**Kick-off: automatic potentiometric titrator with autosampler**

We are starting work on an automatic potentiometric titrator with a 16-place sampler, a dosing pump with its reagent bottle, and a touchscreen controller. The buyer rents laboratory instruments to water works, food plants and colleges, and takes 300 sets a year. Each set meets new users every few weeks. They carry it about, splash it, and wire it up without reading the manual.

What it must do:
- Bring any of the 16 samples to the probes within 6 s. Samples are 40 mL, and up to 20 mL of titrant is added to each.
- Carry 1.5 kg of filled cups, and 0.5 kg on whatever holds the probes.
- Dose 20 mL without refilling, in steps of 2 µL or finer, against 1 bar. The error at 20 mL may be 0.2 % at most. A refill may take 25 s.
- Read 2,000 mV either way to 0.1 mV.
- Stir, empty the cup and rinse the probes unattended.

What it must fit:
- A bench space 800 mm wide, 700 mm deep and 600 mm high in use, cables included.
- A combination electrode with a 12 mm shaft, 91 mm long under its cap, with BNC and phono plugs (Pt1000).
- A 750 mL reagent bottle with a GL45 neck, and 3 mm tubing with M6 fittings.
- A 24 V, 4 A external mains adapter, from which the set may draw 60 W.

What it must survive:
- Aqueous acids and alkalis up to 1 mol/L, their fumes, and a spilled cup. It is wiped with water and detergent.
- Power cuts: nothing may drop.
- A lead in the wrong socket: no harm may follow.
- Hands: the machine stands open on the bench, so its motion must not injure them.

The whole set, with bottle and samples, may weigh 15 kg at most. A fault must be curable at the user's bench without sending the whole set back, and the user must be able to clean or change whatever touches the samples or the titrant.

## Design

**What the brief comes down to**

The hard cases are a 20 mL dose in 2 µL steps, wet chemistry above electronics, and users who lean on things. For the last I take a 50 N hand on any moving rim.

**1. Three units, not one cabinet.** Sampler, pump and controller stand side by side, joined by plug-in cables that carry 24 V and a serial bus. One cabinet would save two cables, but any fault would send back the whole set.

**2. The cups turn; the probes only rise and fall.** A fixed 4 × 4 tray would be smaller, but its head needs three axes and drags the wet hoses over open cups. A turning rack needs two axes. Sixteen cups with 46.4 mm rims need a circle of at least 119 mm radius; I take 128 mm, which leaves 3.5 mm between rims.
- Filled cups and rack have an inertia of about 0.035 kg·m² (1.5 kg × 0.128² = 0.025, plus the rack). Reaching 40°/s in 0.1 s takes 0.25 N·m.
- A NEMA 17 stepper through an 18:90 belt gives 1.4 N·m.
- A full step is 0.36°, or 0.8 mm at the cups. The closest probe clears the cup's wall by 1.7 mm.
- The spindle runs in two 6004 bearings, 38 mm apart at their centres. The 50 N hand at 162.5 mm puts about 214 N on each.
- The drum's feet stand close to its edge. The 50 N hand on the side of an empty rack presses 56 mm outside them: 2.8 N·m, against 8.6 N·m from the sampler's estimated 78 N at 110 mm. Feet 43 mm farther in would leave 5.0 against 5.2 N·m, which is close to tipping. At the front it is 5.9 against 13 N·m.

**3. A 100 mm lift that stays up.** At the bottom the suction tip hangs 76 mm below the cup's rim; at the top it clears the rim by 24 mm. The carriage runs on two 8 mm stainless rods and is driven by a Tr8 × 2 screw. Even without friction, 15 N on the carriage would turn the screw with only 5 mN·m, so I rely on screw friction and the motor's detent instead of a brake. The motor is held to 0.3 A, which limits its push to about 70 N (2π × 0.075 N·m × 0.3 / 2 mm), or 85 N on a hand under the head, with the carriage's 15 N. At 0.6 A the motor alone would push with 140 N.

**4. Everything that dips hangs from one head.** Magnetic bars would have to be fished out of 16 cups, so a rod stirrer comes down with the head. The electrode leans 3°. Upright, its 15 mm cap would catch the 25 mm stirrer housing on its way out, as their axes are only 19.5 mm apart. Six 1 mm jets rinse the electrode, stirrer and tips. The head is polypropylene (PP).

**5. A piston burette with a 20 mm bore.** A peristaltic tube changes its volume as it wears, so it can't hold 0.2 %.
- With a 1 mm screw lead and 200 steps a turn, a 20 mm bore gives 314 mm² × 0.005 mm = 1.57 µL a step.
- A 30 mm bore would give 3.5 µL, which is too coarse.
- A 10 mm bore needs a 255 mm stroke. Rod and cylinder would each grow by 191 mm, and the pump would pass 600 mm.

The usable stroke is 64 mm. At 1 bar the liquid pushes with 31 N; the drive is rated at 150 N, and the motor could give about 377 N (2π × 0.3 N·m × 0.2 / 1 mm), of which I count on 350 N after belt and seal friction. End play of 0.05 mm would cost 16 µL at each reversal, so the screw stands in a matched pair of angular contact bearings. The PTFE piston runs in glass. Its crown and the PP lid's roof both rise at 31°, so air leaves by the outlet.

**6. A flat-faced rotary valve.** A PPSU plug turns on a PTFE seat. The spring's 175 N over about 131 mm² of contact gives 13 bar. At the piston's 350 N peak, 11 bar in the plug's 39 mm² groove lifts it with 43 N and leaves 10 bar, which is too little: the spring must be stiffer, or the piston motor's current lower. At the rated 150 N, 12 bar stands against 5 bar. A taper plug would sink as it wears and shift its ports; a flat face doesn't. A quarter turn changes from dosing to filling, and halfway everything is shut.

**7. Keeping liquid out of the drives.** The hub's skirt overhangs the bearing housing's collar, which stands 3 mm above the deck. In the drum, a splash wall parts the pumps and hoses from the board, and the base plate has drain slots. A burette leak runs out on top of the pump's cover, where it can be seen.

**8. Small signals, rough wiring.** The electrode's amplifier sits just above its BNC socket, under a soldered can, and is isolated from the drives. A 16-bit converter over 4 V resolves 0.06 mV. On each board, plugs with different wiring differ in series or pin count.

**How the pieces are made at 300 sets a year**
- Cups (4,800 a year), pump case, controller shell and bezel: injection moulded. The outer walls of case and shell are mostly 2.5 mm thick, with at least 1° of draft.
- Drum, tower covers, chassis and floor: laser-cut 5052 aluminium sheet, bent where needed. Earth contacts stay bare.
- Blocks, carriage and crosspiece: milled 6061, with rod and bush bores cut in one set-up so that they line up. The arm is milled from 316 stainless steel.
- Spindle, hub, burette and valve parts: turned, with mating seats in one chucking where possible.
- Bought: motors, bearings, rods, lead screws, belts, pumps, glass cylinder, display, electrode and fittings.

**Assembly**
1. Build the spindle unit and the lift, and screw both to the welded drum.
2. Fit board, splash wall and rinse pump to the base plate, and close the drum from below. Hang the drain pump on the rear panel, and close the drum's rear with it.
3. Fit the hub and tower covers, then head, rack, knob, cups and probes.
4. Build the dosing drive on its base, set its switches, and lower it into the chassis. Add case, cover and valve.
5. Hook the piston into the push rod. Add cylinder, lid, sleeve and ring nut.
6. Close the controller, connect cables and tubes, prime, and calibrate by weighing water.

**Service without tools:** with the head up, the knob frees the loaded rack, which lifts 14 mm and slides forward. The ring nut frees the burette. The electrode lifts out.

**Check against the brief**
- Any cup in 6 s: met under a raised head, where half a turn takes 4.5 s plus ramps; missed if the probes must first leave one cup and then dip into the next, as the lift adds up to 5 s each way. I ask the buyer: may the 6 s run from a raised head, and end before the probes dip? If not, the lift needs a steeper screw with a brake, and the rack a faster drive.
- 40 mL plus 20 mL: met; a cup holds about 81 mL to the brim, and the probes displace less than 10 mL.
- 1.5 kg on the rack: met; drive and bearings have room, and the 5 mm PP deck sees 0.9 MPa at the hub's rim (15 N × 78 mm, spread round 314 mm), where PP bears about 5 MPa for years.
- 0.5 kg on the head: met; 5 N on a 60.5 mm lever puts about 5 MPa in the arm's leg, at its upper screw hole, and 316 yields at about 205 MPa.
- 20 mL: met by a thin margin, with 20.1 mL between the switches less 0.03 mL for play at the piston's hook; the switches must be set within 0.2 mm. 1 bar: met, 31 N of the 150 N. Step: met, 1.57 µL of 2 µL. Refill: met on speed, 16 s plus 2 s for the valve, of 25 s.
- 0.2 % error: to be tested by weighing. The piston's hook has 0.1 mm of play, worth 31 µL, so after each refill, before the valve turns, the controller has the piston push 0.1 mm back towards the bottle.
- 0.1 mV: to be tested, and so is the isolated data link; a 16-bit converter's steps are fine enough, but noise decides.
- Bench space: met, about 702 × 600 × 515 mm with cables and the head up, of 800 × 700 × 600 mm.
- 15 kg: estimated at 12.7 kg with bottle and samples; to be weighed.
- 60 W: to be measured.
- Spilled cup, and holding the head in a power cut: to be tested.
- Stirring, emptying and rinsing unattended: to be tested; emptying isn't complete (see below).
- Acids and alkalis: to be tested. The titrant meets only plastic and glass, but strong alkali etches anodised aluminium. So the parts that drops or a spilled cup reach first, which are the arm, the burette's seat, the hub and the rack's knob and spacers, are of 316 stainless steel, at a cost of 0.5 kg. A spill that runs across the deck can still reach anodised aluminium at the bearing housing's collar, the lift's foot block, the tower's frame and the base plate; these must be painted like the deck, or shielded, before release.
- Electrode, bottle, tubing and supply: met, with a 12.2 mm bore for the 12 mm shaft, BNC and phono sockets, a GL45 cap, M6 ports for 3 mm tube, and a 24 V jack fused at 3 A of the adapter's 4 A.
- Repair at the bench: met; any of the three units can be unplugged and exchanged.
- Cleaning: met for cups, electrode, tips, burette and the valve (its cap unscrews, and the plug lifts out) by hand, and for the stirrer and head with a hex key; the drain pump, which could only be flushed if it stood inside the drum, hangs on the rear panel. That comes off with four screws, on hoses and leads that must be cut 60 mm longer than their runs in the model, and two more screws free the pump.
- Wrong socket: met. A bus cable would fit a 4-pin socket like its own, so the stirrer has a larger one with 2 pins, 16 mm against 12 mm. No two sockets with different wiring take the same plug.
- Hands: missed. The arm stops 14 mm or more from the slot's ends, but its leg passes the lower end 7.5 mm behind the panel's face and could catch a thin finger. The slot must be closed round the arm. A plate that rides on the arm would strike deck and hood within the 100 mm of travel, so a band that rolls up, or a much narrower arm and slot, has to be worked out. The lift's push on a hand is then to be tested. The rack's is harmless: 13 N at most at the cups (1.7 N·m / 128 mm).

Other weak spots:
- The tower's slot has no seal, so fumes reach the lift. Ordinary steel bearings would rust there; these are stainless, like the rods. The lift's motor is not, so the cover that closes the slot must also keep fumes out.
- The suction tip leaves about 1.4 mL in a cup, as a switch halts the lift 1 mm above its lower stop. Set 3 mm higher in its grip, the tip would leave nearly 4 mL; any lower, it could stand on a cup's floor and choke. This stays open: a tip cut aslant might touch the floor without choking, and is to be tried. I ask the buyer how much may stay in a cup.
- The acrylic panel and sleeve must not be wiped with alcohol. Water and detergent harm neither them nor the paint, ABS and PP.

To the buyer: the model below doesn't have the cover that closes the slot round the arm. Its release waits for that, for the other changes named above, and for your answers on the 6 s and on what may stay in a cup.

design.py (build123d, millimetres) builds the pieces and their assembly, and ends with product, the parts list, where each made piece names the folder of its shop programs. Its other words: bodies: what moves as one, the first standing still; joins: how the copies of a body hold; joints: a tree, each at 0 in the pose drawn; stops: copies that meet at the end of a range; couples: gears, screws, belts and cables; cables: drawn only; order: each copy with the way it comes from, and how far; show: about six seconds of the product at work; in_place: wound, tied or threaded where it sits; yearly: how many are made in a year; spec: the ratings, loads, sizes and flows of such a product; drives: what moves each axis; tools: tool points with their payload; unit: two parts of one bought reducer or screw. Part 1 of 4:

FILE: design.py
"""Automatic potentiometric titrator: 16-place carousel sampler, dosing pump with its bottle, and touchscreen controller."""

import math
from collections import namedtuple
from functools import cache

from build123d import *


UP, DOWN, FRONT, BACK, LEFT, RIGHT = (0, 0, 1), (0, 0, -1), (0, -1, 0), (0, 1, 0), (-1, 0, 0), (1, 0, 0)
ON_TOP, BENEATH = (Align.CENTER, Align.CENTER, Align.MIN), (Align.CENTER, Align.CENTER, Align.MAX)
PITCH = {2: 0.4, 3: 0.5, 4: 0.7, 5: 0.8, 6: 1, 8: 1.25, 12: 1.75}  # ISO metric coarse
CLEARANCE = {2: 2.4, 3: 3.4, 4: 4.5, 5: 5.5}
LEAD_IN = 0.4
BEND_R = 3

# ---- Standard parts
foot_h = 7
motor_side, motor_len, motor_pilot, motor_holes, motor_shaft, motor_reach = 42.3, 40, 22, 31, 5, 24  # NEMA 17 face
BEARINGS = {"6004": (20, 42, 12, 27), "626": (6, 19, 6, 10.2), "625": (5, 16, 5, 8.5), "706A": (6, 17, 6, 9.6)}  # bore, outside, width, inner ring
rod_d, bush_d, screw_d = 8, 15, 8  # guide rods, their ball bushes and both lead screws
bond_gap, bearing_press = 0.03, 0.015  # room for retaining compound round rods and bushes; interference of the lift's floating bearing
nut_flange, nut_flange_h, nut_body, nut_h, nut_holes, nut_pocket = 22, 3.5, 10.2, 15, 16, 7  # flanged lead nut
magnet_d, magnet_h, hall_h, hall_reach, hall_peg = 6, 3, 4, 8, 3.2  # a Hall switch senses this far from its screw, over the peg that clocks it
hall_trip, switch_margin = 5, 1  # it trips this far before the magnet stands over it, and on a slide this far before the bumper
clinch_hole, standoff_h, board_t = 4.2, 8, 1.6  # for self-clinching M3 nuts and standoffs
pin_d, pin_hole, pin_slip, bulkhead_hole = 4, 3.97, 4.03, 8.3  # m6 pins, pressed or sliding in reamed holes; M8 hose connectors
socket_hole, stirrer_socket_hole = 12.2, 16.2  # GX12 panel sockets for the bus; the stirrer's is a GX16, which no bus cable fits

# ---- Drum
drum_r, drum_h, drum_rear, wall_t, wall_return = 128, 131, 328, 2, 25
deck_t, base_t, panel_t = 4, 3, 2
deck_z = foot_h + drum_h
pillar_d, pillar_len = 12, drum_h - deck_t - base_t
pillar_xy = [(s * x, y) for x, y in ((80, -65), (108, 120), (108, 300)) for s in (-1, 1)]
drum_feet = [(s * x, y) for x, y in ((105, -45), (114, 270)) for s in (-1, 1)]  # far out, so that a hand on the rack's rim can't tip the sampler
panel_w, panel_screws = 244, [(x, z) for x in (-112, 112) for z in (22, 109)]
bus_socket_xz, barb_xz = (0, 60), [(-92, 75), (70, 75)]
rinse_xy, drain_xy, grommet_xy, grommet_d = (86, 240), (-108, 240), (0, 292), 22
pump_xy, drain_pump_xz, pump_ears = [(70, 235)], (-55, 50), 40  # the rinse pump stands on the base plate; the drain pump hangs on the rear panel, and comes out with it
riser_h, sampler_board_y = 54, 110  # the board lies ahead of the deck's openings for tower and hoses
splash_y, splash_w, splash_h, splash_foot, splash_t, splash_screws = 166, 190, 42, 18, 1.5, [(-40, 11), (40, 11)]

# ---- Rack and cups
cups, cup_circle_r, rack_d, rack_opening = 16, 128, 325, 104
rack_z, lower_t, upper_t, spacer_len, spacer_d, spacer_r, spacers = 147, 5, 4, 59, 10, 81.5, 4  # a spacer to every fourth cup, so the upper deck fits any way round
core_d, core_t = 180, 2.9
cup_z = rack_z + lower_t
cup_foot, cup_neck, cup_collar, cup_rim, cup_step, cup_h, cup_wall, cup_hole, sample_h = 33, 41.4, 45.6, 46.4, 64, 78, 1.1, 41.8, 46
cup_relief_d, cup_relief = 8, 1  # the lower deck is relieved under the stub of each cup's sprue
empty_cups = 2

# ---- Rack drive; heights from the housing's lower face
housing_z, housing_d, housing_flange, housing_collar, housing_h, bearing_gap = 80, 60, 78, 50, 61, 26
housing_screw_r, plate_screw_r = 33.5, 25.5
hub_d, hub_web, hub_skirt, hub_pilot, hub_screw_r = 100, 5, 3, 16, 15.5
pilot_h, pilot_land, pilot_tip, rack_pin_xy, rack_pin_out = 11, 4, 9, [(0, -38), (0, 42)], 7  # above the hub; the rack drops over the pins one way only
knob_d, knob_h, knob_screw_z = 40, 22, 15.5  # its screw can't reach the spindle while the rack stands on the pins
hub_dowel_xy, disc_dowel_xy = [(0, -hub_screw_r)], [(-34, 0), (34, 0)]  # they clock the cups to the index disc's flags
plate_t, plate_w, plate_front, plate_rear, plate_tab = 3, 64, -64, 112, 43
rack_teeth, rack_pinion_teeth, rack_belt_pitch, rack_motor_y = 90, 18, 3, 81.2  # HTD 339-3M belt
pulley_bore, pulley_hub, pulley_w = 14, 12, 11
disc_t, disc_root, disc_r, disc_home, disc_screw_r = 1, 50, 56, 60, 22
fork_x, fork_screws = (0, 22), 19  # cup fork and home fork
disc_z = -pulley_hub - pulley_w - disc_t

# ---- Tower
tower_w, tower_top, tower_y, tower_corner, front_t, hood_t = 112, 396, 180, 14, 3, 1.5
tower_h = tower_top - deck_z
blue_w, blue_top, blue_t, slot_w, slot_z = 87, 369, 3, 13, (220, 357)
blue_screws = [(x, z) for x in (-38.5, 38.5) for z in (195, 308)]
blue_top_screw, dome_z, dome_d, dome_hole = 363, 209, 18, 12
block_w, block_front, block_rear, foot_block_h, top_block_z, top_block_h = 80, 27.5, 22.5, 50, 358, 16.5
lift_y = tower_y + front_t + block_front
frame_t, frame_flange, frame_h, post_len, back_t = 3, 30, 238, 85, 2
frame_y = lift_y + block_rear
back_y = frame_y + frame_t + post_len
post_xz = [(x, z) for x in (-40, 40) for z in (65, 207)]
block_screw_xz = [(x, z) for x in (-24, 24) for z in (12, 38)]
block_bolt_xy, motor_screw_grip = [(x, y) for x in (-32, 32) for y in (-14, 14)], 31
hood_top_xy, hood_button_xy = [(-9, 12), (9, 12)], [(-17, 12), (0, 12), (17, 12)]
hood_spacer, hood_side_yz = 20, (frame_y + 20, 18)
bnc_xz, phono_xz, stirrer_socket_xz, amplifier_z = (-24, 107), (0, 107), (24, 107), 157
lead_hole_x, lead_hole_d = 28, 12  # for the grommets of the lift switches' leads

# ---- Lift and head
lift_range, lift_lead, lift_rod_x, lift_rod_seat, lift_rod_len = (-78, 22), 2, 30, 12, 190
carriage_z, carriage_h, carriage_front, carriage_rear, carriage_groove = 270, 45, 20, 17, 2
retainer_t, retainer_screw_x, coupling_z, coupling_d, coupling_len = 2, 16.5, 13, 19, 25
lift_stop_xy, lift_stop_h = (14, 10), 20  # the upper stop stands beside the screw, out of line with the slot
arm_w, arm_h, arm_leg, arm_tip, arm_foot_z, arm_screw_z = 10, 8, 8, 23, 13, (20, 34)  # at either stop it is further from the slot's end than the slot is wide
head_d, head_z, head_h, spigot_d, spigot_h = 78, 312, 24, 48, 3
head_plate_w, head_plate_len, head_plate_t, head_plate_y, head_screw_y = 20, 16, 3, 30, (26.5, 33.5)
electrode_xy, electrode_d, electrode_len, electrode_cap = (0, -12), 12, 91, 52  # standard 12 mm shaft
electrode_lean, electrode_sink, fill_ring_z = 3, 0.6, (7, 16)  # it leans forward, and so lifts out past the stirrer's motor
stirrer_xy, rinse_feed_xy = (0, 7.5), [(-16, 0), (16, 0)]
rinse_feed_depth, jet_d, jet_angle, jet_z, tip_jet_z, electrode_aim = 22, 1, 40, 6, 2, (0, -8.5)  # the jets start in the feeds and slant in at the probes
tip_xy, tip_z, tip_valve_h, suction_xy, suction_z, lance_d, lance_top = (-10, -7), 253, 8, (10, -7), 232, 3, 342
stirrer_z, stirrer_d, nose_h, nose_spigot, stirrer_h, stirrer_seam, stirrer_screw_x = 408, 25, 22, 6, 66, 47, 8
stem_d, stem_bore, stem_bush, stem_z, stem_seat, shaft_d, motor_pin = 10, 6, 6.4, 310, 10, 4, 2.3  # stem and bush end in the head, and never enter a cup
bush_len, bush_flange, bush_flange_h, bush_press, bush_bore = 6, 9, 1, 0.04, 4.12  # the press closes the PTFE bush's bore to 4.07
clip_groove, clip_t, clip_d, clip_gap = 3.2, 0.6, 7, 0.6  # a DIN 6799 ring on the shaft keeps the bush from dropping
collar_d, collar_h, shaft_flats, shaft_flats_z = 14, 3, 3.2, (2, 8)  # the collar sets the stirrer's depth; a spanner on the flats holds the shaft
paddle_z, paddle_d, paddle_shank, paddle_blade, paddle_h, paddle_t = 239, 9.5, 8, 18, 59, 2  # it passes the head's bore

# ---- Dosing pump; X and Y from the burette's axis, heights from the bench
pump_x, pump_y = 234, -38
case_w, case_front, case_rear, case_top, case_wall, case_round, draft = 103, -54, 126, 132, 2.5, 5, 1
plinth_w, plinth_front, plinth_rear, plinth_top, cover_t = 82, -42, 114, 141.5, 6
cover_top = plinth_top + cover_t
cover_screws = [(0, -34), (-24, 78), (24, 78)]
label_w, label_h, label_rise, label_z, label_t, label_sink = 70, 37, 5, 84, 0.5, 0.5
chassis_t, chassis_w, chassis_front, chassis_rear, chassis_front_h, chassis_rear_h = 2, 92, -48, 121.5, 115, 62
pump_feet = [(x, y) for x in (-37, 37) for y in (-33, 90)]
pump_socket_xz, pump_board_z = (33, 45), 62  # from the chassis' underside
case_notch_w, case_notch_h, shut_off = 26, 57, 4  # round the bus socket; the mould's halves shut on its leaning sides
case_gate_xy, gate_relief_d, gate_relief = (0, 79), 10, 1  # the cover is relieved over the stub of the case's sprue
frame_w, leg_h, dosing_base_t, dosing_top_t, dosing_pillar_len = 68, 20, 8, 10, 92
dosing_base_z = foot_h + chassis_t + leg_h
dosing_top_z = dosing_base_z + dosing_base_t + dosing_pillar_len
leg_xy = [(x, y) for x in (-28, 28) for y in (10, 106)]
dosing_pillar_xy = [(x, y) for x in (-28, 28) for y in (-17, 64)]
dosing_rod_xy, dosing_motor_y, dosing_rod_seat, dosing_rod_len = [(-19, 14), (19, 14)], 90, 5, 104
piston_range, dosing_lead, dosing_teeth, dosing_belt_pitch = (-52, 14), 1, 30, 2  # GT2 240 belt
dosing_screw_top = 124  # the screw is in line with the piston
thrust_lip, thrust_way, bearing_cap_d, bearing_cap_floor, bearing_cap_screw_r = 1.5, 14, 36, 2, 13
bearing_cap_gap = 0.4  # the cap stays clear of the base even on rings that are each 0.12 narrow
dosing_bumper_xy, bumper_sink = [(-24, 0), (24, 0)], 1
cross_z, cross_h, cross_w, cross_front, cross_rear, cross_recess = 90, 24, 58, -14, 30, 3.5
strip_y, strip_w, strip_t, switch_travel = 22, 16, 2, 4  # the switches slide in slots, and are set to trip 64 apart, which is 20.1 mL
push_rod_d, push_rod_top, button_d, button_h, neck_d, neck_h = 12, 207.5, 8, 2.5, 4, 3
push_flange, push_flange_h, push_bore, push_bore_len = 23, 5, 8.5, 69  # the screw runs up inside the rod
piston_z, piston_h, glass_bore, glass_d, glass_z, glass_top = 208.5, 16.5, 20, 24, 156, 246
lip_grip, piston_thread, piston_floor = 0.08, 14, 13  # the interference of the piston's and the lid's lips in the glass
roof_d, roof_angle, crown_d, lid_lip, lid_land = 19, 31, 4, 2, 1  # the lid's roof rises from its lip to the outlet, and the piston's crown follows it
seat_d, seat_pitch, seat_top, seat_pilot, seat_screw_r, centring_d, centring_h = 42, 1.5, 158, 18, 15, 28, 4
wiper_d, wiper_h, wiper_z, seat_seal_z, seat_drain_z, weep_d = 18, 3.5, 145.5, 144.5, 148.7, 2  # the drain's sill lies under the wiper's shoulder: what leaks runs out on top of the cover
ring_d, ring_z, ring_h, ring_lip, ring_flutes, flute_d, flute_depth, flute_len = 49, 149, 18, 3.5, 16, 6, 1.3, 14
sleeve_d, sleeve_z, sleeve_top, sleeve_flange, sleeve_roof, lid_boss, lid_top = 30, 160, 253, 38, 3.5, 10, 261
port_depth, passage_d, groove_d, groove_w, groove_land = 8.5, 1.6, 16.6, 2.6, 1.5  # M6 flat-bottomed ports; grooves for O-rings of 2 mm cord
valve_y, valve_d, valve_port_z, valve_shoulder, valve_top, valve_cap_top = 52, 34, 184, 194, 203, 228
valve_face, way_r, plug_d, plug_h, valve_screw_r = 190, 6.6, 18, 6, 12.5  # a flat seat, whose wear doesn't shift the ports
valve_stem_d, valve_stem_z, valve_seal_z, valve_weep_z = 8, (133, 186), 150.5, (153.5, 191.5)
tang_t, tang_slot, tang_h, tang_off, tang_play = 3, 3.1, 6, 1, 1  # off centre, so that stem and plug fit one way only
spring_len, spring_squeeze, spring_d, spring_wire, washer_t = 24, 5, 15, 2.5, 1.5  # 175 N on the plug, which is 13 bar on its seat
valve_dose, valve_fill, valve_overrun, way_overrun = 0, 90, 8, 10  # the switches halt the plug at dose and fill; its stops lie beyond, and its groove still covers the ports there
valve_range = (valve_dose - valve_overrun, valve_fill + valve_overrun)
stop_r, stop_pin_len, stop_pin_out, stop_slot = 14, 14, 7.5, 4.8
valve_plate_t, valve_standoff, valve_magnet_r, gearmotor_holes = 3, 25, 14, 17
valve_plate_z = dosing_top_z - valve_standoff - valve_plate_t
valve_standoff_xy = [(-18, -15), (-18, 20), (18, 20)]  # from the valve's axis
bottle_xy, bottle_d, bottle_shoulder, bottle_cap_d, bottle_cap_h, bottle_top = (245, 285), 94, 136, 51, 26, 215
bottle_ports, bottle_insert_d = [(-9, -5), (5, 8)], 33

# ---- Controller; from the middle of its lower front edge
controller_x, controller_y, controller_turn = 433, -86, 2
shell_w, shell_d, shell_front_h, shell_slope, shell_face, shell_rear_h, rear_draft, shell_chamfer = 212, 178, 43.5, 35, 171, 137, 2, 4
groove_len, groove_h, groove_depth, groove_z, groove_pitch, grooves = 189, 2, 1, 10, 5.2, 5
flank_margin, flank_depth, flank_corner = 14, 1, 8
bezel_w, bezel_h, bezel_t, bezel_corner, bezel_at, bezel_wall, screen_w, screen_h = 189, 144, 8, 10, 82, 2.5, 156, 100
mouth_w, mouth_h, mouth_corner, bezel_land = 171, 117, 5, 0.5
rim_gap, rim_skirt, rim_gasket_w, rim_gasket_t, rim_gasket_seat = 0.2, 0.8, 2, 1.5, 1  # the rim stays clear of the shell, and squeezes a hidden gasket on it by a third
bezel_rib, bezel_rib_len, window_play = 1.5, (60, 100), 0.2  # ribs locate the bezel in the shell's window
display_w, display_h, display_t, gasket_t, gasket_squeeze = 165, 107, 5, 1, 0.3
bezel_boss_xy, window_w, window_h = [(x, y) for x in (-72, 72) for y in (-60, 60)], 169, 130
clamp_w, clamp_h, clamp_t, floor_t, floor_w, floor_flange_h = 188, 130, 2, 2, 196, 66
shell_boss_xy, shell_boss_d, shell_screw_xz, notch_w, notch_h = [(-92, 10), (92, 10)], 9, [(-86, 40), (86, 40)], 144, 60
controller_feet = [(x, y) for x in (-75, 75) for y in (20, 145)]
jack_xz, switch_xz, controller_socket_xz, usb_x, controller_board_y = (-58, 44), (-28, 44), [(16, 44), (52, 44)], 0, 127

# ---- Circuit boards: width, height, and where the plugs sit from the middle
Board = namedtuple("Board", "w h plugs")
drive_board = Board(84, 100, {"bus": (-20, 43), "stepper 1": (-35, 14), "stepper 2": (35, 14), "DC motor": (-35, -14), "pump 1": (35, -12), "pump 2": (35, -26), "sensor 1": (-24, -43), "sensor 2": (-8, -43), "sensor 3": (8, -43), "sensor 4": (24, -43), "amplifier": (-35, -29)})
amplifier_board = Board(96, 54, {"electrode": (-39, 0), "temperature": (-12, -22), "link": (41, 0)})
controller_board = Board(120, 84, {"supply": (-40, 22), "switch": (-52, 6), "bus 1": (22, 22), "bus 2": (42, 22), "display": (0, -35)})
board_edge, board_hole, board_corner = 4.5, 3.2, 2
can_xy, can_side, can_h, can_t = (-17.6, 0), 32, 6, 0.2  # screens the amplifier's input


# ======================================================================================================================
# Features that many pieces share

def outline(points):
    """A face through points (u, v); a third number rounds that corner or, if negative, chamfers it."""
    if sum(a[0] * b[1] - b[0] * a[1] for a, b in zip(points, points[1:] + points[:1])) < 0:
        points = points[::-1]
    with BuildSketch() as sketch:
        Polygon(*[p[:2] for p in points], align=None)
        for u, v, size in (p for p in points if len(p) > 2 and p[2]):
            corner = sketch.vertices().sort_by_distance((u, v, 0))[0]
            fillet(corner, size) if size > 0 else chamfer(corner, -size)
    return sketch.sketch


def ring(r, count, start=0):
    """Points spaced evenly round a circle."""
    return [(r * math.cos(a), r * math.sin(a)) for a in (math.radians(start + 360 * k / count) for k in range(count))]


def square(side, x=0, y=0):
    return [(x + i * side / 2, y + j * side / 2) for i in (-1, 1) for j in (-1, 1)]


def board_corners(board, x=0, y=0):
    return [(x + i * (board.w / 2 - board_edge), y + j * (board.h / 2 - board_edge)) for i in (-1, 1) for j in (-1, 1)]


def top(points, z):
    """Mouths in a face that looks up; the next four do the same for the other faces."""
    return [(x, y, z) for x, y in points], UP


def under(points, z=0):
    return [(x, y, z) for x, y in points], DOWN


def front(points, y):
    return [(x, y, z) for x, z in points], FRONT


def back(points, y):
    return [(x, y, z) for x, z in points], BACK


def side(points, x):
    return [(x, y, z) for y, z in points], RIGHT if x > 0 else LEFT


def slanted(frame, z):
    """A mouth on the z axis of a frame that leans."""
    return [tuple((frame * Pos(0, 0, z)).position)], tuple(Plane(frame).z_dir)


AXIS = [(0, 0)]
Holes = namedtuple("Holes", "kind d at out depth blind head sink", defaults=(False, 0, 0))


def drilled(d, mouths, depth, blind=False):
    return Holes("drilled", d, *mouths, depth, blind)


def clear(m, mouths, depth):
    return drilled(CLEARANCE[m], mouths, depth)


def sunk(m, mouths, depth):
    """For ISO 10642 screws."""
    return Holes("sunk", CLEARANCE[m], *mouths, depth, head=round(2.24 * m, 2))


def counterbored(m, mouths, depth, sink):
    """For ISO 4762 screws."""
    return Holes("counterbored", CLEARANCE[m], *mouths, depth, head=1.5 * m + 1.5 - (m == 2) * 0.3, sink=sink)


def tapped(m, mouths, depth, blind=False):
    return Holes("tapped", m, *mouths, depth, blind)


def reamed(d, mouths, depth):
    return Holes("reamed", d, *mouths, depth)


def recess(d, mouths, depth):
    return Holes("recess", d, *mouths, depth, True)


def seat(d, mouths, depth):
    """Bored H7, with a flat floor."""
    return Holes("seat", d, *mouths, depth, True)


def port(mouths):
    """M6 flat-bottomed port for a flangeless tube fitting."""
    return Holes("port", 6, *mouths, port_depth, True)


def hole_section(h):
    """Half the section of one hole, as (radius, depth)."""
    r, point = h.d / 2, math.tan(math.radians(31))
    if h.kind == "port":
        return [(r, 0), (r, h.depth - 2), (r - 0.5, h.depth - 2), (r - 0.5, h.depth), (0, h.depth)]
    mouth = {"sunk": [(h.head / 2, 0), (r, h.head / 2 - r)], "counterbored": [(h.head / 2, 0), (h.head / 2, h.sink), (r, h.sink)], "reamed": [(r + LEAD_IN, 0), (r, LEAD_IN)], "seat": [(r + LEAD_IN, 0), (r, LEAD_IN)]}.get(h.kind, [(r, 0)])
    if h.kind == "tapped" and h.blind:
        core, deep = r - PITCH[h.d] / 2, h.depth + 3 * PITCH[h.d]
        return [*mouth, (r, h.depth), (core, h.depth), (core, deep), (0, deep + core * point)]
    return [*mouth, (r, h.depth), (0, h.depth + r * point * (h.kind == "drilled" and h.blind))]


def drill(holes):
    """Cuts a table of holes into the part that is being built."""
    for h in holes.values():
        cutter = Solid.revolve((Plane.XZ * outline([(0, 0), *((r, -z) for r, z in hole_section(h))])).face(), 360, Axis.Z)
        with Locations(*[Plane(p, z_dir=h.out).location for p in h.at]):
            add(cutter, mode=Mode.SUBTRACT)


# A turned piece starts at z0 and goes up by steps (diameter, up to z). A step's third number is the pitch of its thread; two
# diameters make it a taper. A male thread runs out 1.5 pitches or more before its shoulder. ends: the outer corners, below and above.
Turned = namedtuple("Turned", "z0 outside inside ends", defaults=((), (-LEAD_IN, -LEAD_IN)))


def contour(z0, steps, sign, ends):
    """Corners (r, z, break) along the outside (sign 1) or the bore (-1) of a turned piece."""
    radii = [[d / 2 for d in (s[0] if isinstance(s[0], tuple) else (s[0], s[0]))] for s in steps]
    sunken = [0 < k < len(steps) - 1 and sign * r[0] < min(sign * radii[k - 1][1], sign * radii[k + 1][0]) and r[0] > 0 for k, r in enumerate(radii)]
    points = []
    for k, step in enumerate(steps):
        for end, z, other in ((0, steps[k - 1][1] if k else z0, k - 1), (1, step[1], k + 1)):
            r = radii[k][end]
            if not 0 <= other < len(steps):
                size = ends[end]
            else:
                rise = sign * (r - radii[other][1 - end])
                size = -LEAD_IN * (sign > 0 and rise > 2 * LEAD_IN and not sunken[other])
            if len(step) > 2 and size and sign > 0:
                size = -round(0.65 * step[2], 1)
            if not points or points[-1][:2] != (r, z):
                points.append((r, z, size if r and not (sign < 0 and len(step) > 2) else 0))
    return points


def section(piece):
    """The half section of a turned piece, in the XZ plane."""
    bore = contour(piece.z0, piece.inside or [(0, piece.outside[-1][1])], -1, (-LEAD_IN, -LEAD_IN))
    return Plane.XZ * outline(contour(piece.z0, piece.outside, 1, piece.ends) + bore[::-1])


def thread(male, d, pitch, start, end):
    return {"male": male, "d": d, "pitch": pitch, "from": list(start), "to": list(end)}


def turned_threads(piece):
    """The threads of a turned piece, each from its free end."""
    found = []
    for male, steps in ((True, piece.outside), (False, piece.inside)):
        for k, step in enumerate(steps):
            if len(step) > 2:
                low, high = steps[k - 1][1] if k else piece.z0, step[1]
                sizes = [max(s[0]) if isinstance(s[0], tuple) else s[0] for s in steps]
                from_below = all((d < step[0]) == male for d in sizes[:k])
                run_out = max(1.5 * step[2], 1.2) * (male and (k + 1 < len(steps) and sizes[k + 1] > step[0] if from_below else k > 0 and sizes[k - 1] > step[0]))
                start, end = (low, high - run_out) if from_below else (high, low + run_out)
                found.append(thread(male, step[0], step[2], (0, 0, start), (0, 0, end)))
    return found


def hole_threads(holes):
    return [thread(False, h.d, PITCH[h.d], p, Vector(p) - Vector(h.out) * (h.depth - 2 * (h.kind == "port"))) for h in holes.values() if h.kind in ("tapped", "port") for p in h.at]


def strip(path, t):
    """The section of bent sheet: path (u, v, inner radius) follows its outer face, which turns left at every bend."""
    inner = []
    for k, p in enumerate(path):
        ways = [(Vector(b[:2]) - Vector(a[:2])).normalized() for a, b in zip(path, path[1:])][max(k - 1, 0):k + 1]
        left = sum((Vector(-w.Y, w.X) for w in ways), Vector()).normalized()
        q = Vector(p[:2]) + left * (t / left.dot(Vector(-ways[0].Y, ways[0].X)))
        inner.append((q.X, q.Y, *p[2:]))
    return outline([(*p[:2], p[2] + t) if len(p) > 2 else p for p in path] + inner[::-1])


def u_shape(r, rear, corner):
    """The drum's plan: round in front, with straight sides."""
    with BuildSketch() as plan:
        add(outline([(-r, 0), (r, 0), (r, rear, corner), (-r, rear, corner)]))
        Circle(r)
    return plan.sketch


def drum_inside(gap):
    """What fills the drum's wall, with a tongue between its returns."""
    with BuildSketch() as plan:
        add(u_shape(drum_r - wall_t - gap, drum_rear - wall_t - gap, BEND_R))
        with Locations((0, drum_rear - 5 - gap)):
            Rectangle(2 * (drum_r - wall_return - 0.5), 10)
    return plan.sketch


def tower_face():
    return outline([(-tower_w / 2, 0), (tower_w / 2, 0), (tower_w / 2, tower_h, tower_corner), (-tower_w / 2, tower_h, tower_corner)])


def arm_slot():
    return Pos(0, sum(slot_z) / 2 - deck_z) * RectangleRounded(slot_w, slot_z[1] - slot_z[0], 3, mode=Mode.PRIVATE)


# ======================================================================================================================
# Drum

drum_wall_holes = {"nuts": drilled(clinch_hole, back(panel_screws, drum_rear), wall_t)}


def make_drum_wall():
    with BuildPart() as wall:
        with BuildSketch():
            add(u_shape(drum_r, drum_rear, BEND_R + wall_t))
            add(u_shape(drum_r - wall_t, drum_rear - wall_t, BEND_R), mode=Mode.SUBTRACT)
            with Locations((0, drum_rear)):
                Rectangle(2 * (drum_r - wall_return), 4 * wall_t, mode=Mode.SUBTRACT)
        extrude(amount=drum_h)
        drill(drum_wall_holes)
    return wall.part


deck_holes = {
    "pillars": sunk(4, top(pillar_xy, deck_t), deck_t),
    "housing": sunk(4, top(ring(housing_screw_r, 4), deck_t), deck_t),
    "tower": clear(5, under([(x, lift_y + y) for x, y in block_bolt_xy]), deck_t),
    "hose fittings": drilled(bulkhead_hole, top([rinse_xy, drain_xy], deck_t), deck_t),
}


def make_deck():
    with BuildPart() as deck:
        with BuildSketch():
            add(drum_inside(0.1))
            Circle(housing_collar / 2 + 0.15, mode=Mode.SUBTRACT)
            with Locations((0, lift_y)):
                RectangleRounded(motor_side + 3, motor_side + 3, 2, mode=Mode.SUBTRACT)
                with Locations((motor_side / 2, 0)):
                    RectangleRounded(13, 18, 2, mode=Mode.SUBTRACT)  # lets the lift motor's plug pass
            with Locations(grommet_xy):
                Circle(grommet_d / 2, mode=Mode.SUBTRACT)
        extrude(amount=deck_t)
        drill(deck_holes)
    return deck.part


base_holes = {
    "pillars": clear(4, under(pillar_xy), base_t),
    "feet": tapped(3, under(drum_feet), base_t),
    "pumps": tapped(3, top([(x + s * pump_ears / 2, y) for x, y in pump_xy for s in (-1, 1)], base_t), base_t),
    "splash wall": tapped(3, top([(x, splash_y + y) for x, y in splash_screws], base_t), base_t),
    "standoffs": drilled(clinch_hole, top(board_corners(drive_board, 0, sampler_board_y), base_t), base_t),
}


def make_base_plate():
    with BuildPart() as plate:
        with BuildSketch():
            add(drum_inside(0.5))
            with Locations((0, 25), (0, lift_y + 5), (0, 280)), GridLocations(10, 0, 7, 1):
                SlotOverall(46, 4, rotation=90, mode=Mode.SUBTRACT)  # vents, and drains under the tower and the hoses
        extrude(amount=base_t)
        drill(base_holes)
    return plate.part


splash_wall_holes = {"base": clear(3, top(splash_screws, splash_t), splash_t)}


def make_splash_wall():
    """Parts the drum's wet rear, with its pumps and drains, from the board."""
    with BuildPart() as wall:
        extrude(Plane.YZ * strip([(0, splash_h), (0, 0, BEND_R), (splash_foot, 0)], splash_t), splash_w / 2, both=True)
        drill(splash_wall_holes)
    return wall.part


rear_panel_holes = {"wall": clear(3, under(panel_screws), panel_t), "socket": drilled(socket_hole, under([bus_socket_xz]), panel_t), "barbs": drilled(bulkhead_hole, under(barb_xz), panel_t), "pump": clear(3, under([(drain_pump_xz[0] + s * pump_ears / 2, drain_pump_xz[1]) for s in (-1, 1)]), panel_t)}


def make_rear_panel():
    with BuildPart() as panel:
        with BuildSketch():
            with Locations((0, drum_h / 2)):
                RectangleRounded(panel_w, drum_h, 2)
            with Locations((0, 100)), GridLocations(10, 0, 11, 1):
                SlotOverall(22, 3, rotation=90, mode=Mode.SUBTRACT)  # vents
        extrude(amount=panel_t)
        drill(rear_panel_holes)
    return panel.part


def post(d, length):
    """A round post with an M4 thread in each end: its steps and its holes."""
    return Turned(0, [(d, length)]), {"below": tapped(4, under(AXIS), 11, True), "above": tapped(4, top(AXIS, length), 11, True)}


pillar_steps, pillar_holes = post(pillar_d, pillar_len)
rack_spacer_steps, rack_spacer_holes = post(spacer_d, spacer_len)
tower_post_steps, tower_post_holes = post(spacer_d, post_len)
dosing_pillar_steps, dosing_pillar_holes = post(spacer_d, dosing_pillar_len)


def make_pillar():
    with BuildPart() as pillar:
        revolve(section(pillar_steps), Axis.Z)
        drill(pillar_holes)
    return pillar.part


# ======================================================================================================================
# Rack drive and rack

spindle_d, bearing_d, bearing_w, _ = BEARINGS["6004"]
bearings_top = 2 * bearing_w + bearing_gap
flange_top = deck_z - deck_t - housing_z
hub_z = rack_z - hub_web - housing_z
housing_steps = Turned(0, [(housing_d, flange_top - 6), (housing_flange, flange_top), (housing_collar, housing_h)], [(bearing_d, bearings_top), (37, bearings_top + 3), (40, housing_h)])  # H7 seat for two 6004 bearings
housing_holes = {"deck": tapped(4, top(ring(housing_screw_r, 4), flange_top), 6), "plate": tapped(4, under(ring(plate_screw_r, 4, 45)), 9, True)}


def make_bearing_housing():
    with BuildPart() as housing:
        revolve(section(housing_steps), Axis.Z)
        drill(housing_holes)
    return housing.part


outer_spacer_steps = Turned(0, [(bearing_d - 0.1, bearing_gap)], [(37, bearing_gap)])
inner_spacer_steps = Turned(0, [(25, bearing_gap)], [(spindle_d + 0.1, bearing_gap)])


def make_outer_spacer():
    with BuildPart() as spacer:
        revolve(section(outer_spacer_steps), Axis.Z)
    return spacer.part


def make_inner_spacer():
    with BuildPart() as spacer:
        revolve(section(inner_spacer_steps), Axis.Z)
    return spacer.part


pilot_d, pilot_z = hub_pilot - 0.03, hub_z + hub_web
spindle_steps = Turned(-32, [(12, -19, PITCH[12]), (pulley_bore - 0.03, 0.5), (spindle_d, bearings_top), (26, hub_z - 6.5), (38, hub_z), (pilot_d, pilot_z + pilot_land), ((pilot_d, pilot_tip), pilot_z + pilot_h)])  # h5: the bearings slide on, and the nut clamps them with the pulley
spindle_holes = {"hub": tapped(3, top(ring(hub_screw_r, 3, 90), hub_z), 6.5), "dowel": reamed(pin_hole, top(hub_dowel_xy, hub_z), 6.5), "knob": tapped(6, top(AXIS, pilot_z + pilot_h), 9, True)}
spindle_flat = (-11, -3, pulley_bore / 2 - 1)  # for the pulley's set screw: from, to, and off the axis


def make_spindle():
    with BuildPart() as spindle:
        revolve(section(spindle_steps), Axis.Z)
        with Locations((spindle_flat[2], 0, spindle_flat[0])):
            Box(3, pulley_bore, spindle_flat[1] - spindle_flat[0], align=(Align.MIN, Align.CENTER, Align.MIN), mode=Mode.SUBTRACT)
        drill(spindle_holes)
    return spindle.part


hub_steps = Turned(-hub_skirt, [(hub_d, hub_web)], [(hub_d - 8, 0), (hub_pilot, hub_web)])
hub_holes = {"spindle": sunk(3, top(ring(hub_screw_r, 3, 90), hub_web), hub_web), "dowel": reamed(pin_slip, under(hub_dowel_xy), hub_web), "pins": reamed(pin_hole, top(rack_pin_xy, hub_web), hub_web)}


def make_hub():
    with BuildPart() as hub:
        revolve(section(hub_steps), Axis.Z)
        drill(hub_holes)
    return hub.part


knob_steps = Turned(0, [(26, 10), (knob_d, knob_h)], [(hub_pilot + 1, pilot_h - lower_t + 1), (6, knob_screw_z, PITCH[6]), (10.5, knob_h)], (-LEAD_IN, -1.5))


def make_rack_knob():
    """Knurled; its screw is locked in it, so no stud stands in the way when the rack is lifted off."""
    with BuildPart() as knob:
        revolve(section(knob_steps), Axis.Z)
    return knob.part


fork_z = disc_z + disc_t / 2
drive_plate_holes = {
    "housing": clear(4, under(ring(plate_screw_r, 4, 45), -plate_t), plate_t),
    "forks": clear(3, front([(x, fork_z + s * fork_screws / 2) for x in fork_x for s in (-1, 1)], plate_front - plate_t), plate_t),
}


def make_drive_plate():
    """Retains the lower bearing, and carries the motor, corner first, in slots that tension the belt; the belt covers none of its screws."""
    with BuildPart() as plate:
        extrude(Plane.YZ * strip([(plate_rear, 0), (plate_front - plate_t, 0, BEND_R), (plate_front - plate_t, -plate_tab)], plate_t), plate_w / 2, both=True)
        with BuildSketch():
            Circle(18.5)
            with Locations((0, rack_motor_y)):
                SlotCenterToCenter(4, motor_pilot + 0.4, rotation=90)
            with Locations((0, rack_motor_y)), Locations(*ring(motor_holes / math.sqrt(2), 4)):
                SlotCenterToCenter(4, CLEARANCE[3], rotation=90)
        extrude(amount=-plate_t, mode=Mode.SUBTRACT)
        drill(drive_plate_holes)
    return plate.part


index_disc_holes = {"pulley": clear(3, under(ring(disc_screw_r, 3, 90)), disc_t), "dowels": drilled(pin_d + 0.05, under(disc_dowel_xy), disc_t)}


def make_index_disc():
    """One flag for each cup; the long one is home."""
    with BuildPart() as disc:
        with BuildSketch():
            Circle(disc_root)
            with PolarLocations(disc_r - 4, cups, start_angle=-90):
                Rectangle(8, 5)
            with Locations((0, 4 - disc_home)):
                Rectangle(5, 8)
            Circle(13, mode=Mode.SUBTRACT)
        extrude(amount=disc_t)
        drill(index_disc_holes)
    return disc.part


cup_xy, spacer_xy = ring(cup_circle_r, cups, 90), ring(spacer_r, spacers, 90)
lower_deck_holes = {
    "spacers": sunk(4, under(spacer_xy), lower_t),
    "pilot": drilled(hub_pilot + 0.2, under(AXIS), lower_t),
    "pins": Holes("sunk", pin_d + 0.2, *under(rack_pin_xy), lower_t, head=7),
    "gate reliefs": recess(cup_relief_d, top(cup_xy, lower_t), cup_relief),
}
upper_deck_holes = {"spacers": sunk(4, top(spacer_xy, upper_t), upper_t)}


def make_lower_deck():
    with BuildPart() as deck:
        Cylinder(rack_d / 2, lower_t, align=ON_TOP)
        drill(lower_deck_holes)
    return deck.part


def make_upper_deck():
    with BuildPart() as deck:
        with BuildSketch():
            Circle(rack_d / 2)
            Circle(rack_opening / 2, mode=Mode.SUBTRACT)
            with Locations(*cup_xy):
                Circle(cup_hole / 2, mode=Mode.SUBTRACT)
        extrude(amount=upper_t)
        drill(upper_deck_holes)
    return deck.part


def make_rack_core():
    """A length of tube between the decks, centred by the spacers."""
    with BuildPart() as core:
        with BuildSketch():
            Circle(core_d / 2)
            Circle(core_d / 2 - core_t, mode=Mode.SUBTRACT)
        extrude(amount=spacer_len)
    return core.part


def make_rack_spacer():
    with BuildPart() as spacer:
        revolve(section(rack_spacer_steps), Axis.Z)
        drill(rack_spacer_holes)
    return spacer.part


cup_outside = [(0, 0), (cup_foot / 2, 0, 2), (cup_neck / 2, cup_step, 0.5), (cup_collar / 2, cup_step + 1, 1.2), (cup_rim / 2, cup_h)]
cup_inside = [(cup_rim / 2 - cup_wall, cup_h), (cup_collar / 2 - cup_wall, cup_step + 1.8, 0.5), (cup_neck / 2 - cup_wall, cup_step + 0.8, 1.2), (cup_foot / 2 - cup_wall, cup_wall, 1), (0, cup_wall)]


def make_cup():
    with BuildPart() as cup:
        revolve(Plane.XZ * outline(cup_outside + cup_inside), Axis.Z)
    return cup.part


# ======================================================================================================================
# Tower and lift

lift_rod_xy, lift_bearing = [(-lift_rod_x, 0), (lift_rod_x, 0)], BEARINGS["626"]
retainer_xy, nut_screw_xy = [(-retainer_screw_x, 0), (retainer_screw_x, 0)], [(0, -nut_holes / 2), (0, nut_holes / 2)]
foot_block_holes = {
    "window": drilled(20, back([(0, coupling_z + coupling_len / 2)], block_rear), block_front + block_rear),
    "motor pilot": recess(motor_pilot + 0.1, under(AXIS), foot_block_h - 8),
    "deck": tapped(5, under(block_bolt_xy), 10, True),
    "passage": drilled(16, top(AXIS, foot_block_h), 8),
    "bearing": seat(lift_bearing[1], top(AXIS, foot_block_h), lift_bearing[2]),
    "rods": seat(rod_d + bond_gap, top(lift_rod_xy, foot_block_h), lift_rod_seat),
    "motor heads": recess(6, top(square(motor_holes), foot_block_h), foot_block_h - motor_screw_grip),
    "motor": clear(3, under(square(motor_holes)), motor_screw_grip),
    "retainer": tapped(3, top(retainer_xy, foot_block_h), 7, True),
    "front": tapped(4, front(block_screw_xz, -block_front), 8, True),
    "frame": tapped(4, back(block_screw_xz, block_rear), 8, True),
}
block_plan = [(-block_w / 2, -block_front, -1), (block_w / 2, -block_front, -1), (block_w / 2, block_rear, -1), (-block_w / 2, block_rear, -1)]


def make_foot_block():
    with BuildPart() as block:
        extrude(outline(block_plan), foot_block_h)
        drill(foot_block_holes)
    return block.part


top_block_screw_xz = [(x, top_block_h / 2) for x in (-24, 24)]
top_block_holes = {
    "relief": recess(12, under(AXIS), BEARINGS["625"][2] + 0.6),
    "bearing": seat(BEARINGS["625"][1] - bearing_press, under(AXIS), BEARINGS["625"][2]),  # pressed in by its outer ring; the screw's journal slides in it
    "rods": seat(rod_d + bond_gap, under(lift_rod_xy), deck_z + foot_block_h - lift_rod_seat + lift_rod_len - top_block_z + 0.2),
    "bumper": recess(8.2, under([lift_stop_xy]), bumper_sink),
    "hood": tapped(3, top(hood_top_xy + hood_button_xy, top_block_h), 7, True),
    "front": tapped(3, front([(0, blue_top_screw - top_block_z)], -block_front), 7, True),
    "frame": tapped(4, back(top_block_screw_xz, block_rear), 8, True),
}


def make_top_block():
    with BuildPart() as block:
        extrude(outline(block_plan), top_block_h)
        drill(top_block_holes)
    return block.part


retainer_holes = {"block": clear(3, top(retainer_xy, retainer_t), retainer_t)}


def make_bearing_retainer():
    with BuildPart() as retainer:
        with BuildSketch():
            RectangleRounded(2 * retainer_screw_x + 10, 24, 4)
            Circle(8, mode=Mode.SUBTRACT)
        extrude(amount=retainer_t)
        drill(retainer_holes)
    return retainer.part


groove_y = carriage_groove - carriage_front
carriage_plan = [(-block_w / 2, -carriage_front, -8), (block_w / 2, -carriage_front, -8), (block_w / 2, carriage_rear, -6), (-block_w / 2, carriage_rear, -6)]
carriage_holes = {
    "nut flange": recess(nut_flange + 0.5, under(AXIS), nut_pocket),
    "nut": drilled(nut_body + 0.1, under(AXIS, nut_pocket), carriage_h - nut_pocket),
    "nut screws": tapped(3, under(nut_screw_xy, nut_pocket), 7, True),
    "bushes": reamed(bush_d + bond_gap, under(lift_rod_xy), carriage_h),
    "driver access": drilled(6.5, under(retainer_xy), carriage_h),
    "arm": tapped(3, front([(0, z) for z in arm_screw_z], groove_y), 9, True),
    "magnet": recess(magnet_d + 0.1, back([(0, carriage_h - 15)], carriage_rear), magnet_h),
    "stop": tapped(3, top([lift_stop_xy], carriage_h), 8, True),
}


def make_carriage():
    with BuildPart() as carriage:
        extrude(outline(carriage_plan), carriage_h)
        with Locations((0, groove_y, 0)):
            Box(arm_w + 0.1, carriage_groove, carriage_h, align=(Align.CENTER, Align.MAX, Align.MIN), mode=Mode.SUBTRACT)
        drill(carriage_holes)
    return carriage.part


# The arm shares the carriage's origin.
head_y, arm_low = cup_circle_r - lift_y, head_z - carriage_z
arm_side = [(head_y + arm_tip, arm_low), (groove_y - arm_leg, arm_low, 3.5), (groove_y - arm_leg, arm_foot_z, -1), (groove_y, arm_foot_z), (groove_y, arm_low + arm_h), (head_y + arm_tip, arm_low + arm_h, -1)]
arm_holes = {
    "carriage": sunk(3, front([(x, z) for x, _, z in carriage_holes["arm"].at], groove_y - arm_leg), arm_leg),
    "head": tapped(3, top([(0, head_y + y) for y in head_screw_y], arm_low + arm_h), arm_h),
}


def make_arm():
    with BuildPart() as arm:
        extrude(Plane.YZ * outline(arm_side), arm_w / 2, both=True)
        drill(arm_holes)
    return arm.part


head_steps = Turned(-spigot_h, [(spigot_d, 0), (head_d, head_h)], ends=(-1, -1))
electrode_seat = Pos(*electrode_xy, head_h) * Rot(electrode_lean, 0, 0) * Pos(0, 0, -electrode_sink)


def jet(feed, probe, z):
    """A fine bore from the head's underside up into a feed, which it meets at z; it points at a probe."""
    toward, angle = (Vector(probe) - Vector(feed)).normalized(), math.radians(jet_angle)
    length = (z + spigot_h) / math.cos(angle) + jet_d
    return drilled(jet_d, slanted(Plane((*feed, z), z_dir=toward * math.sin(angle) - Vector(UP) * math.cos(angle)).location, length), length, True)


jet_holes = {
    f"{hand} jet at the {name}": jet(feed, probe, z)
    for hand, feed, lance in zip(("left", "right"), rinse_feed_xy, (tip_xy, suction_xy))
    for name, probe, z in (("electrode", electrode_aim, jet_z), ("stirrer", stirrer_xy, jet_z), ("tip", lance, tip_jet_z))
}
head_holes = {
    "electrode seat": recess(electrode_d + 3.5, slanted(electrode_seat, 2), 2),
    "electrode": drilled(electrode_d + 0.2, slanted(electrode_seat, 0), head_h + spigot_h),
    "stirrer": reamed(stem_d + 0.1, top([stirrer_xy], head_h), head_h + spigot_h),
    "lances": drilled(lance_d + 0.2, top([tip_xy, suction_xy], head_h), head_h, True),
    "lance grips": drilled(lance_d - 0.1, top([tip_xy, suction_xy], head_h), head_h + spigot_h),  # short, so that a hand can slide each tip to its depth
    "barbs": tapped(6, top(rinse_feed_xy, head_h), 9, True),
    "feeds": drilled(6 - PITCH[6], top(rinse_feed_xy, head_h), rinse_feed_depth, True),
    **jet_holes,
    "arm": clear(3, top([(0, y) for y in head_screw_y], head_h), head_h - arm_h),
    "key way": drilled(4.5, side([(stirrer_xy[1], 6)], head_d / 2), head_d / 2 - 16, True),
    "set screw": tapped(4, side([(stirrer_xy[1], 6)], 16), 16),
}


def make_head():
    """It lies on the arm, which fills a groove in its underside."""
    with BuildPart() as head:
        revolve(section(head_steps), Axis.Z)
        with BuildSketch(Plane.XY.offset(-spigot_h)):
            with Locations((0, arm_tip + head_d / 4)):
                SlotCenterToCenter(head_d / 2, arm_w + 0.1, rotation=90)
        extrude(amount=spigot_h + arm_h, mode=Mode.SUBTRACT)
        drill(head_holes)
    return head.part


head_plate_holes = {"arm": clear(3, top([(0, y - head_plate_y) for y in head_screw_y], head_plate_t), head_plate_t)}


def make_head_plate():
    """Spreads the load of the arm's screws on the head."""
    with BuildPart() as plate:
        with BuildSketch():
            RectangleRounded(head_plate_w, head_plate_len, 2)
        extrude(amount=head_plate_t)
        drill(head_plate_holes)
    return plate.part


def switch_levels(magnet_z, travel):
    """Where the two Hall switches of a slide sense, so that each trips just before its end."""
    return magnet_z + travel[0] + switch_margin - hall_trip, magnet_z + travel[1] - switch_margin + hall_trip


frame_half = tower_w / 2 - hood_t - 0.05
lift_magnet_z = carriage_z - deck_z + carriage_holes["magnet"].at[0][2]
lift_hall_xz = [(hall_reach, z) for z in switch_levels(lift_magnet_z, lift_range)]
tower_frame_holes = {
    "blocks": clear(4, back(block_screw_xz + [(x, top_block_z - deck_z + z) for x, z in top_block_screw_xz], frame_t), frame_t),
    "posts": clear(4, front(post_xz, 0), frame_t),
    "switches": clear(3, back(lift_hall_xz, frame_t), frame_t),
    "pegs": clear(3, back([(x - hall_reach, z) for x, z in lift_hall_xz], frame_t), frame_t),
    "leads": drilled(lead_hole_d, back([(lead_hole_x, z) for _, z in lift_hall_xz], frame_t), frame_t),
    "window": drilled(20, back([(0, coupling_z + coupling_len / 2)], frame_t), frame_t),
    "hood left": tapped(3, side([(hood_side_yz[0] - frame_y, hood_side_yz[1])], -frame_half), frame_t),
    "hood right": tapped(3, side([(hood_side_yz[0] - frame_y, hood_side_yz[1])], frame_half), frame_t),
}


def make_tower_frame():
    with BuildPart() as frame:
        extrude(strip([(-frame_half, frame_flange), (-frame_half, 0, BEND_R), (frame_half, 0, BEND_R), (frame_half, frame_flange)], frame_t), frame_h)
        drill(tower_frame_holes)
    return frame.part


def make_tower_post():
    with BuildPart() as tower_post:
        revolve(section(tower_post_steps), Axis.Z)
        drill(tower_post_holes)
    return tower_post.part


blue_xy, blue_top_xy = [(x, z - deck_z) for x, z in blue_screws], [(0, blue_top_screw - deck_z)]
dome_xy = [(0, dome_z - deck_z)]  # behind the plug, the lift screw is greased
tower_front_holes = {"block": sunk(4, top(block_screw_xz, front_t), front_t), "panel": tapped(3, top(blue_xy, front_t), front_t), "top block": clear(3, top(blue_top_xy, front_t), front_t), "plug": drilled(dome_hole + 2, top(dome_xy, front_t), front_t)}
blue_panel_holes = {"front": clear(3, top(blue_xy, blue_t), blue_t), "top block": clear(3, top(blue_top_xy, blue_t), blue_t), "plug": drilled(dome_hole, top(dome_xy, blue_t), blue_t)}


def make_tower_front():
    with BuildPart() as plate:
        with BuildSketch():
            add(tower_face())
            add(arm_slot(), mode=Mode.SUBTRACT)
        extrude(amount=front_t)
        drill(tower_front_holes)
    return plate.part


def make_blue_panel():
    spring = blue_top - deck_z - blue_w / 2
    with BuildPart() as panel:
        with BuildSketch():
            add(outline([(-blue_w / 2, 3, 3), (blue_w / 2, 3, 3), (blue_w / 2, spring), (-blue_w / 2, spring)]))
            with Locations((0, spring)):
                Circle(blue_w / 2)
            add(arm_slot(), mode=Mode.SUBTRACT)
        extrude(amount=blue_t)
        drill(blue_panel_holes)
    return panel.part


hood_y, hood_gap = tower_y + front_t, 0.4
hood_holes = {
    "top": clear(3, top([(x, lift_y + y - hood_y) for x, y in hood_top_xy], tower_h), hood_t),
    "top buttons": clear(3, top([(x, lift_y + y - hood_y) for x, y in hood_button_xy], tower_h), hood_t),
    "left": clear(3, side([(hood_side_yz[0] - hood_y, hood_side_yz[1])], -tower_w / 2), hood_t),
    "right": clear(3, side([(hood_side_yz[0] - hood_y, hood_side_yz[1])], tower_w / 2), hood_t),
}

def make_tower_hood():
    bend = tower_corner - hood_t
    with BuildPart() as hood:
        extrude(Plane.XZ.offset(-hood_gap) * strip([(tower_w / 2, 0), (tower_w / 2, tower_h, bend), (-tower_w / 2, tower_h, bend), (-tower_w / 2, 0)], hood_t), back_y - hood_y - 2 * hood_gap, dir=BACK)
        drill(hood_holes)
    return hood.part


tower_back_holes = {
    "posts": clear(4, under(post_xz), back_t),
    "BNC": drilled(9.7, under([bnc_xz]), back_t),
    "phono": drilled(8.2, under([phono_xz]), back_t),
    "socket": drilled(stirrer_socket_hole, under([stirrer_socket_xz]), back_t),
    "standoffs": drilled(clinch_hole, top(board_corners(amplifier_board, 0, amplifier_z), back_t), back_t),
}


def make_tower_back():
    with BuildPart() as plate:
        extrude(tower_face(), back_t)
        drill(tower_back_holes)
    return plate.part


# ======================================================================================================================
# Rod stirrer

nose_top, stirrer_thread = nose_h + nose_spigot, 22
nose_steps = Turned(0, [(stirrer_d, nose_h), (stirrer_thread, nose_top, 1)], [(stem_d + 0.1, stem_seat), (6.1, nose_top)], (2, -LEAD_IN))
nose_holes = {"motor": counterbored(2, under([(-stirrer_screw_x, 0), (stirrer_screw_x, 0)]), nose_top, nose_top - 21.5)}
stirrer_cap_steps = Turned(nose_h, [(stirrer_d, stirrer_seam - 0.4), (stirrer_d - 0.8, stirrer_seam + 0.4), (stirrer_d, stirrer_h)], [(stirrer_thread + 0.2, nose_h + 2), (stirrer_thread, nose_top + 1, 1), (20.9, stirrer_h - 3), (6, stirrer_h)], (-LEAD_IN, 3))
stem_len, collar_z = stirrer_z + stem_seat - stem_z, head_z + head_h - stem_z
stem_steps = Turned(0, [(stem_d, collar_z), (collar_d, collar_z + collar_h), (stem_d, stem_len)], [(stem_bush, bush_len + 1), (stem_bore, stem_len)])
shaft_z = paddle_z + paddle_h
shaft_len = stirrer_z + nose_top - 3 - shaft_z
clip_z = stem_z - bush_flange_h - clip_gap - clip_t - shaft_z
shaft_steps = Turned(-8, [(3, 0, PITCH[3]), (shaft_d, clip_z), (clip_groove, clip_z + clip_t + 0.1), (shaft_d, shaft_len)], [(0, shaft_len - 9), (motor_pin + bond_gap, shaft_len)], (-LEAD_IN, 0))
paddle_steps = Turned(0, [(paddle_d, paddle_blade), (paddle_shank, paddle_h)], [(0, paddle_h - 11), (2.5, paddle_h - 9), (3, paddle_h - 1.5, PITCH[3]), (3.4, paddle_h)])


def make_stirrer_nose():
    with BuildPart() as nose:
        revolve(section(nose_steps), Axis.Z)
        drill(nose_holes)
    return nose.part


def make_stirrer_cap():
    with BuildPart() as cap:
        revolve(section(stirrer_cap_steps), Axis.Z)
    return cap.part


def make_stirrer_stem():
    with BuildPart() as stem:
        revolve(section(stem_steps), Axis.Z)
    return stem.part


def make_stirrer_shaft():
    with BuildPart() as shaft:
        revolve(section(shaft_steps), Axis.Z)
        with Locations(*[(s * (shaft_flats + shaft_d) / 2, 0, shaft_flats_z[0]) for s in (-1, 1)]):
            Box(shaft_d, shaft_d, shaft_flats_z[1] - shaft_flats_z[0], align=ON_TOP, mode=Mode.SUBTRACT)
    return shaft.part


def make_paddle():
    with BuildPart() as paddle:
        revolve(section(paddle_steps), Axis.Z)
        with Locations(*[(0, s * (paddle_t + paddle_d) / 2, 0) for s in (-1, 1)]):
            Box(paddle_d, paddle_d, paddle_blade - 2, align=ON_TOP, mode=Mode.SUBTRACT)
    return paddle.part


# ======================================================================================================================
# Dosing pump

lean = math.tan(math.radians(draft))


def tapered(width, y0, y1, z0, z1, corner):
    """A block with round upright edges, which leans in by the draft."""
    with BuildPart() as block:
        with BuildSketch(Plane.XY.offset(z0)), Locations((0, (y0 + y1) / 2)):
            RectangleRounded(width, y1 - y0, corner)
        extrude(amount=z1 - z0, taper=draft)
    return block.part


@cache
def case_body(inset=0):
    """The pump case's outer shape or, inset by its wall, the room inside. It stands on z = 0."""
    with BuildPart() as body:
        add(tapered(case_w - 2 * inset, case_front + inset, case_rear - inset, 0, case_top - foot_h - inset, case_round + (case_top - foot_h) * lean + 0.5 - inset))
        fillet(body.faces().sort_by(Axis.Z)[-1].edges(), case_round - inset)
        add(tapered(plinth_w - 2 * inset, plinth_front + inset, plinth_rear - inset, case_top - foot_h - inset, plinth_top - foot_h - inset, 4 - inset))
        roof, shoulder = (body.faces().filter_by(Plane.XY).sort_by(Axis.Z)[k] for k in (-1, -2))
        fillet(shoulder.inner_wires()[0].edges() + (roof.edges() if inset else []), 0.8)
    return body.part


case_roof = plinth_top - foot_h
case_openings = [((0, 0), seat_d + 1), ((0, valve_y), 16), *((p, CLEARANCE[3] + 0.2) for p in cover_screws)]
case_notch = [(pump_socket_xz[0] + s * (case_notch_w / 2 - z * math.tan(math.radians(shut_off))), z, r) for s, z, r in ((-1, 0, 0), (1, 0, 0), (1, case_notch_h, 6), (-1, case_notch_h, 6))]

label_plane = Plane(Plane((0, case_front, 0), x_dir=RIGHT, z_dir=(0, -1, lean)).from_local_coords((0, label_z - foot_h, -label_sink)), x_dir=RIGHT, z_dir=(0, -1, lean))


def shield(margin=0):
    """The name plate's outline, arched on top."""
    with BuildSketch() as sketch:
        with BuildLine():
            shoulders = [(s * (label_w / 2 + margin), label_h - label_rise + margin) for s in (-1, 1)]
            Polyline(shoulders[0], *[(x, -margin) for x, _ in shoulders], shoulders[1])
            ThreePointArc(shoulders[1], (0, label_h + margin), shoulders[0])
        make_face()
        fillet(sketch.vertices(), 8 + margin)
    return sketch.sketch


def label_recess():
    with BuildPart() as cut:
        extrude(label_plane * shield(0.5), 2 * label_sink, dir=label_plane.z_dir)
    return cut.part


def make_pump_case():
    with BuildPart() as case:
        add(case_body())
        add(case_body(case_wall), mode=Mode.SUBTRACT)
        add(label_recess(), mode=Mode.SUBTRACT)
        for (x, y), d in case_openings:
            with Locations((x, y, case_roof)):
                Cylinder(d / 2, case_wall, align=BENEATH, mode=Mode.SUBTRACT)
        extrude(Plane.XZ.offset(-case_rear) * outline(case_notch), 8, mode=Mode.SUBTRACT)  # for the bus socket
    return case.part


valve_screw_xy = [(x, valve_y + y) for x, y in ring(valve_screw_r, 3, 90)]
cover_plan = [(s * (plinth_w / 2 - 0.2), y, 4) for s, y in ((-1, plinth_front + 0.2), (1, plinth_front + 0.2), (1, plinth_rear - 0.2), (-1, plinth_rear - 0.2))]
cover_holes = {
    "burette": reamed(seat_d + 0.5, under(AXIS), cover_t),
    "valve": drilled(16.1, top([(0, valve_y)], cover_t), cover_t),
    "frame": sunk(3, top(cover_screws, cover_t), cover_t),
    "valve screws": sunk(3, under(valve_screw_xy), cover_t),
    "gate relief": recess(gate_relief_d, under([case_gate_xy]), gate_relief),
}


def make_pump_cover():
    with BuildPart() as cover:
        extrude(outline(cover_plan), cover_t)
        chamfer(cover.faces().sort_by(Axis.Z)[-1].edges(), 1)
        drill(cover_holes)
    return cover.part


def make_name_plate():
    with BuildPart() as plate:
        extrude(shield(), label_t, dir=UP)
    return plate.part


chassis_holes = {
    "legs": clear(4, under(leg_xy), chassis_t),
    "feet": drilled(clinch_hole, under(pump_feet), chassis_t),
    "standoffs": drilled(clinch_hole, front(board_corners(drive_board, 0, pump_board_z), chassis_front), chassis_t),
    "socket": drilled(socket_hole, back([pump_socket_xz], chassis_rear), chassis_t),
    "driver access": drilled(7, back(board_corners(drive_board, 0, pump_board_z)[::2], chassis_rear), chassis_t),
}


def make_pump_chassis():
    with BuildPart() as chassis:
        extrude(Plane.YZ * strip([(chassis_front, chassis_front_h), (chassis_front, 0, BEND_R), (chassis_rear, 0, BEND_R), (chassis_rear, chassis_rear_h)], chassis_t), chassis_w / 2, both=True)
        with BuildSketch(), Locations((0, 55)), GridLocations(10, 0, 5, 1):
            SlotOverall(40, 3, rotation=90)  # vents
        extrude(amount=chassis_t, mode=Mode.SUBTRACT)
        drill(chassis_holes)
    return chassis.part


thrust_bearing, seat_screw_xy = BEARINGS["706A"], [(-seat_screw_r, 0), (0, -seat_screw_r), (seat_screw_r, 0)]
dosing_base_plan = [(-frame_w / 2, -23, 3), (frame_w / 2, -23, 3), (frame_w / 2, 114, 3), (-frame_w / 2, 114, 3)]
dosing_base_slots = [((0, dosing_motor_y), motor_pilot + 0.4), *((p, CLEARANCE[3]) for p in square(motor_holes, 0, dosing_motor_y))]
dosing_slot_len, thrust_seat, bearing_cap_screw_xy = 2, dosing_base_t - thrust_lip, ring(bearing_cap_screw_r, 3, 90)
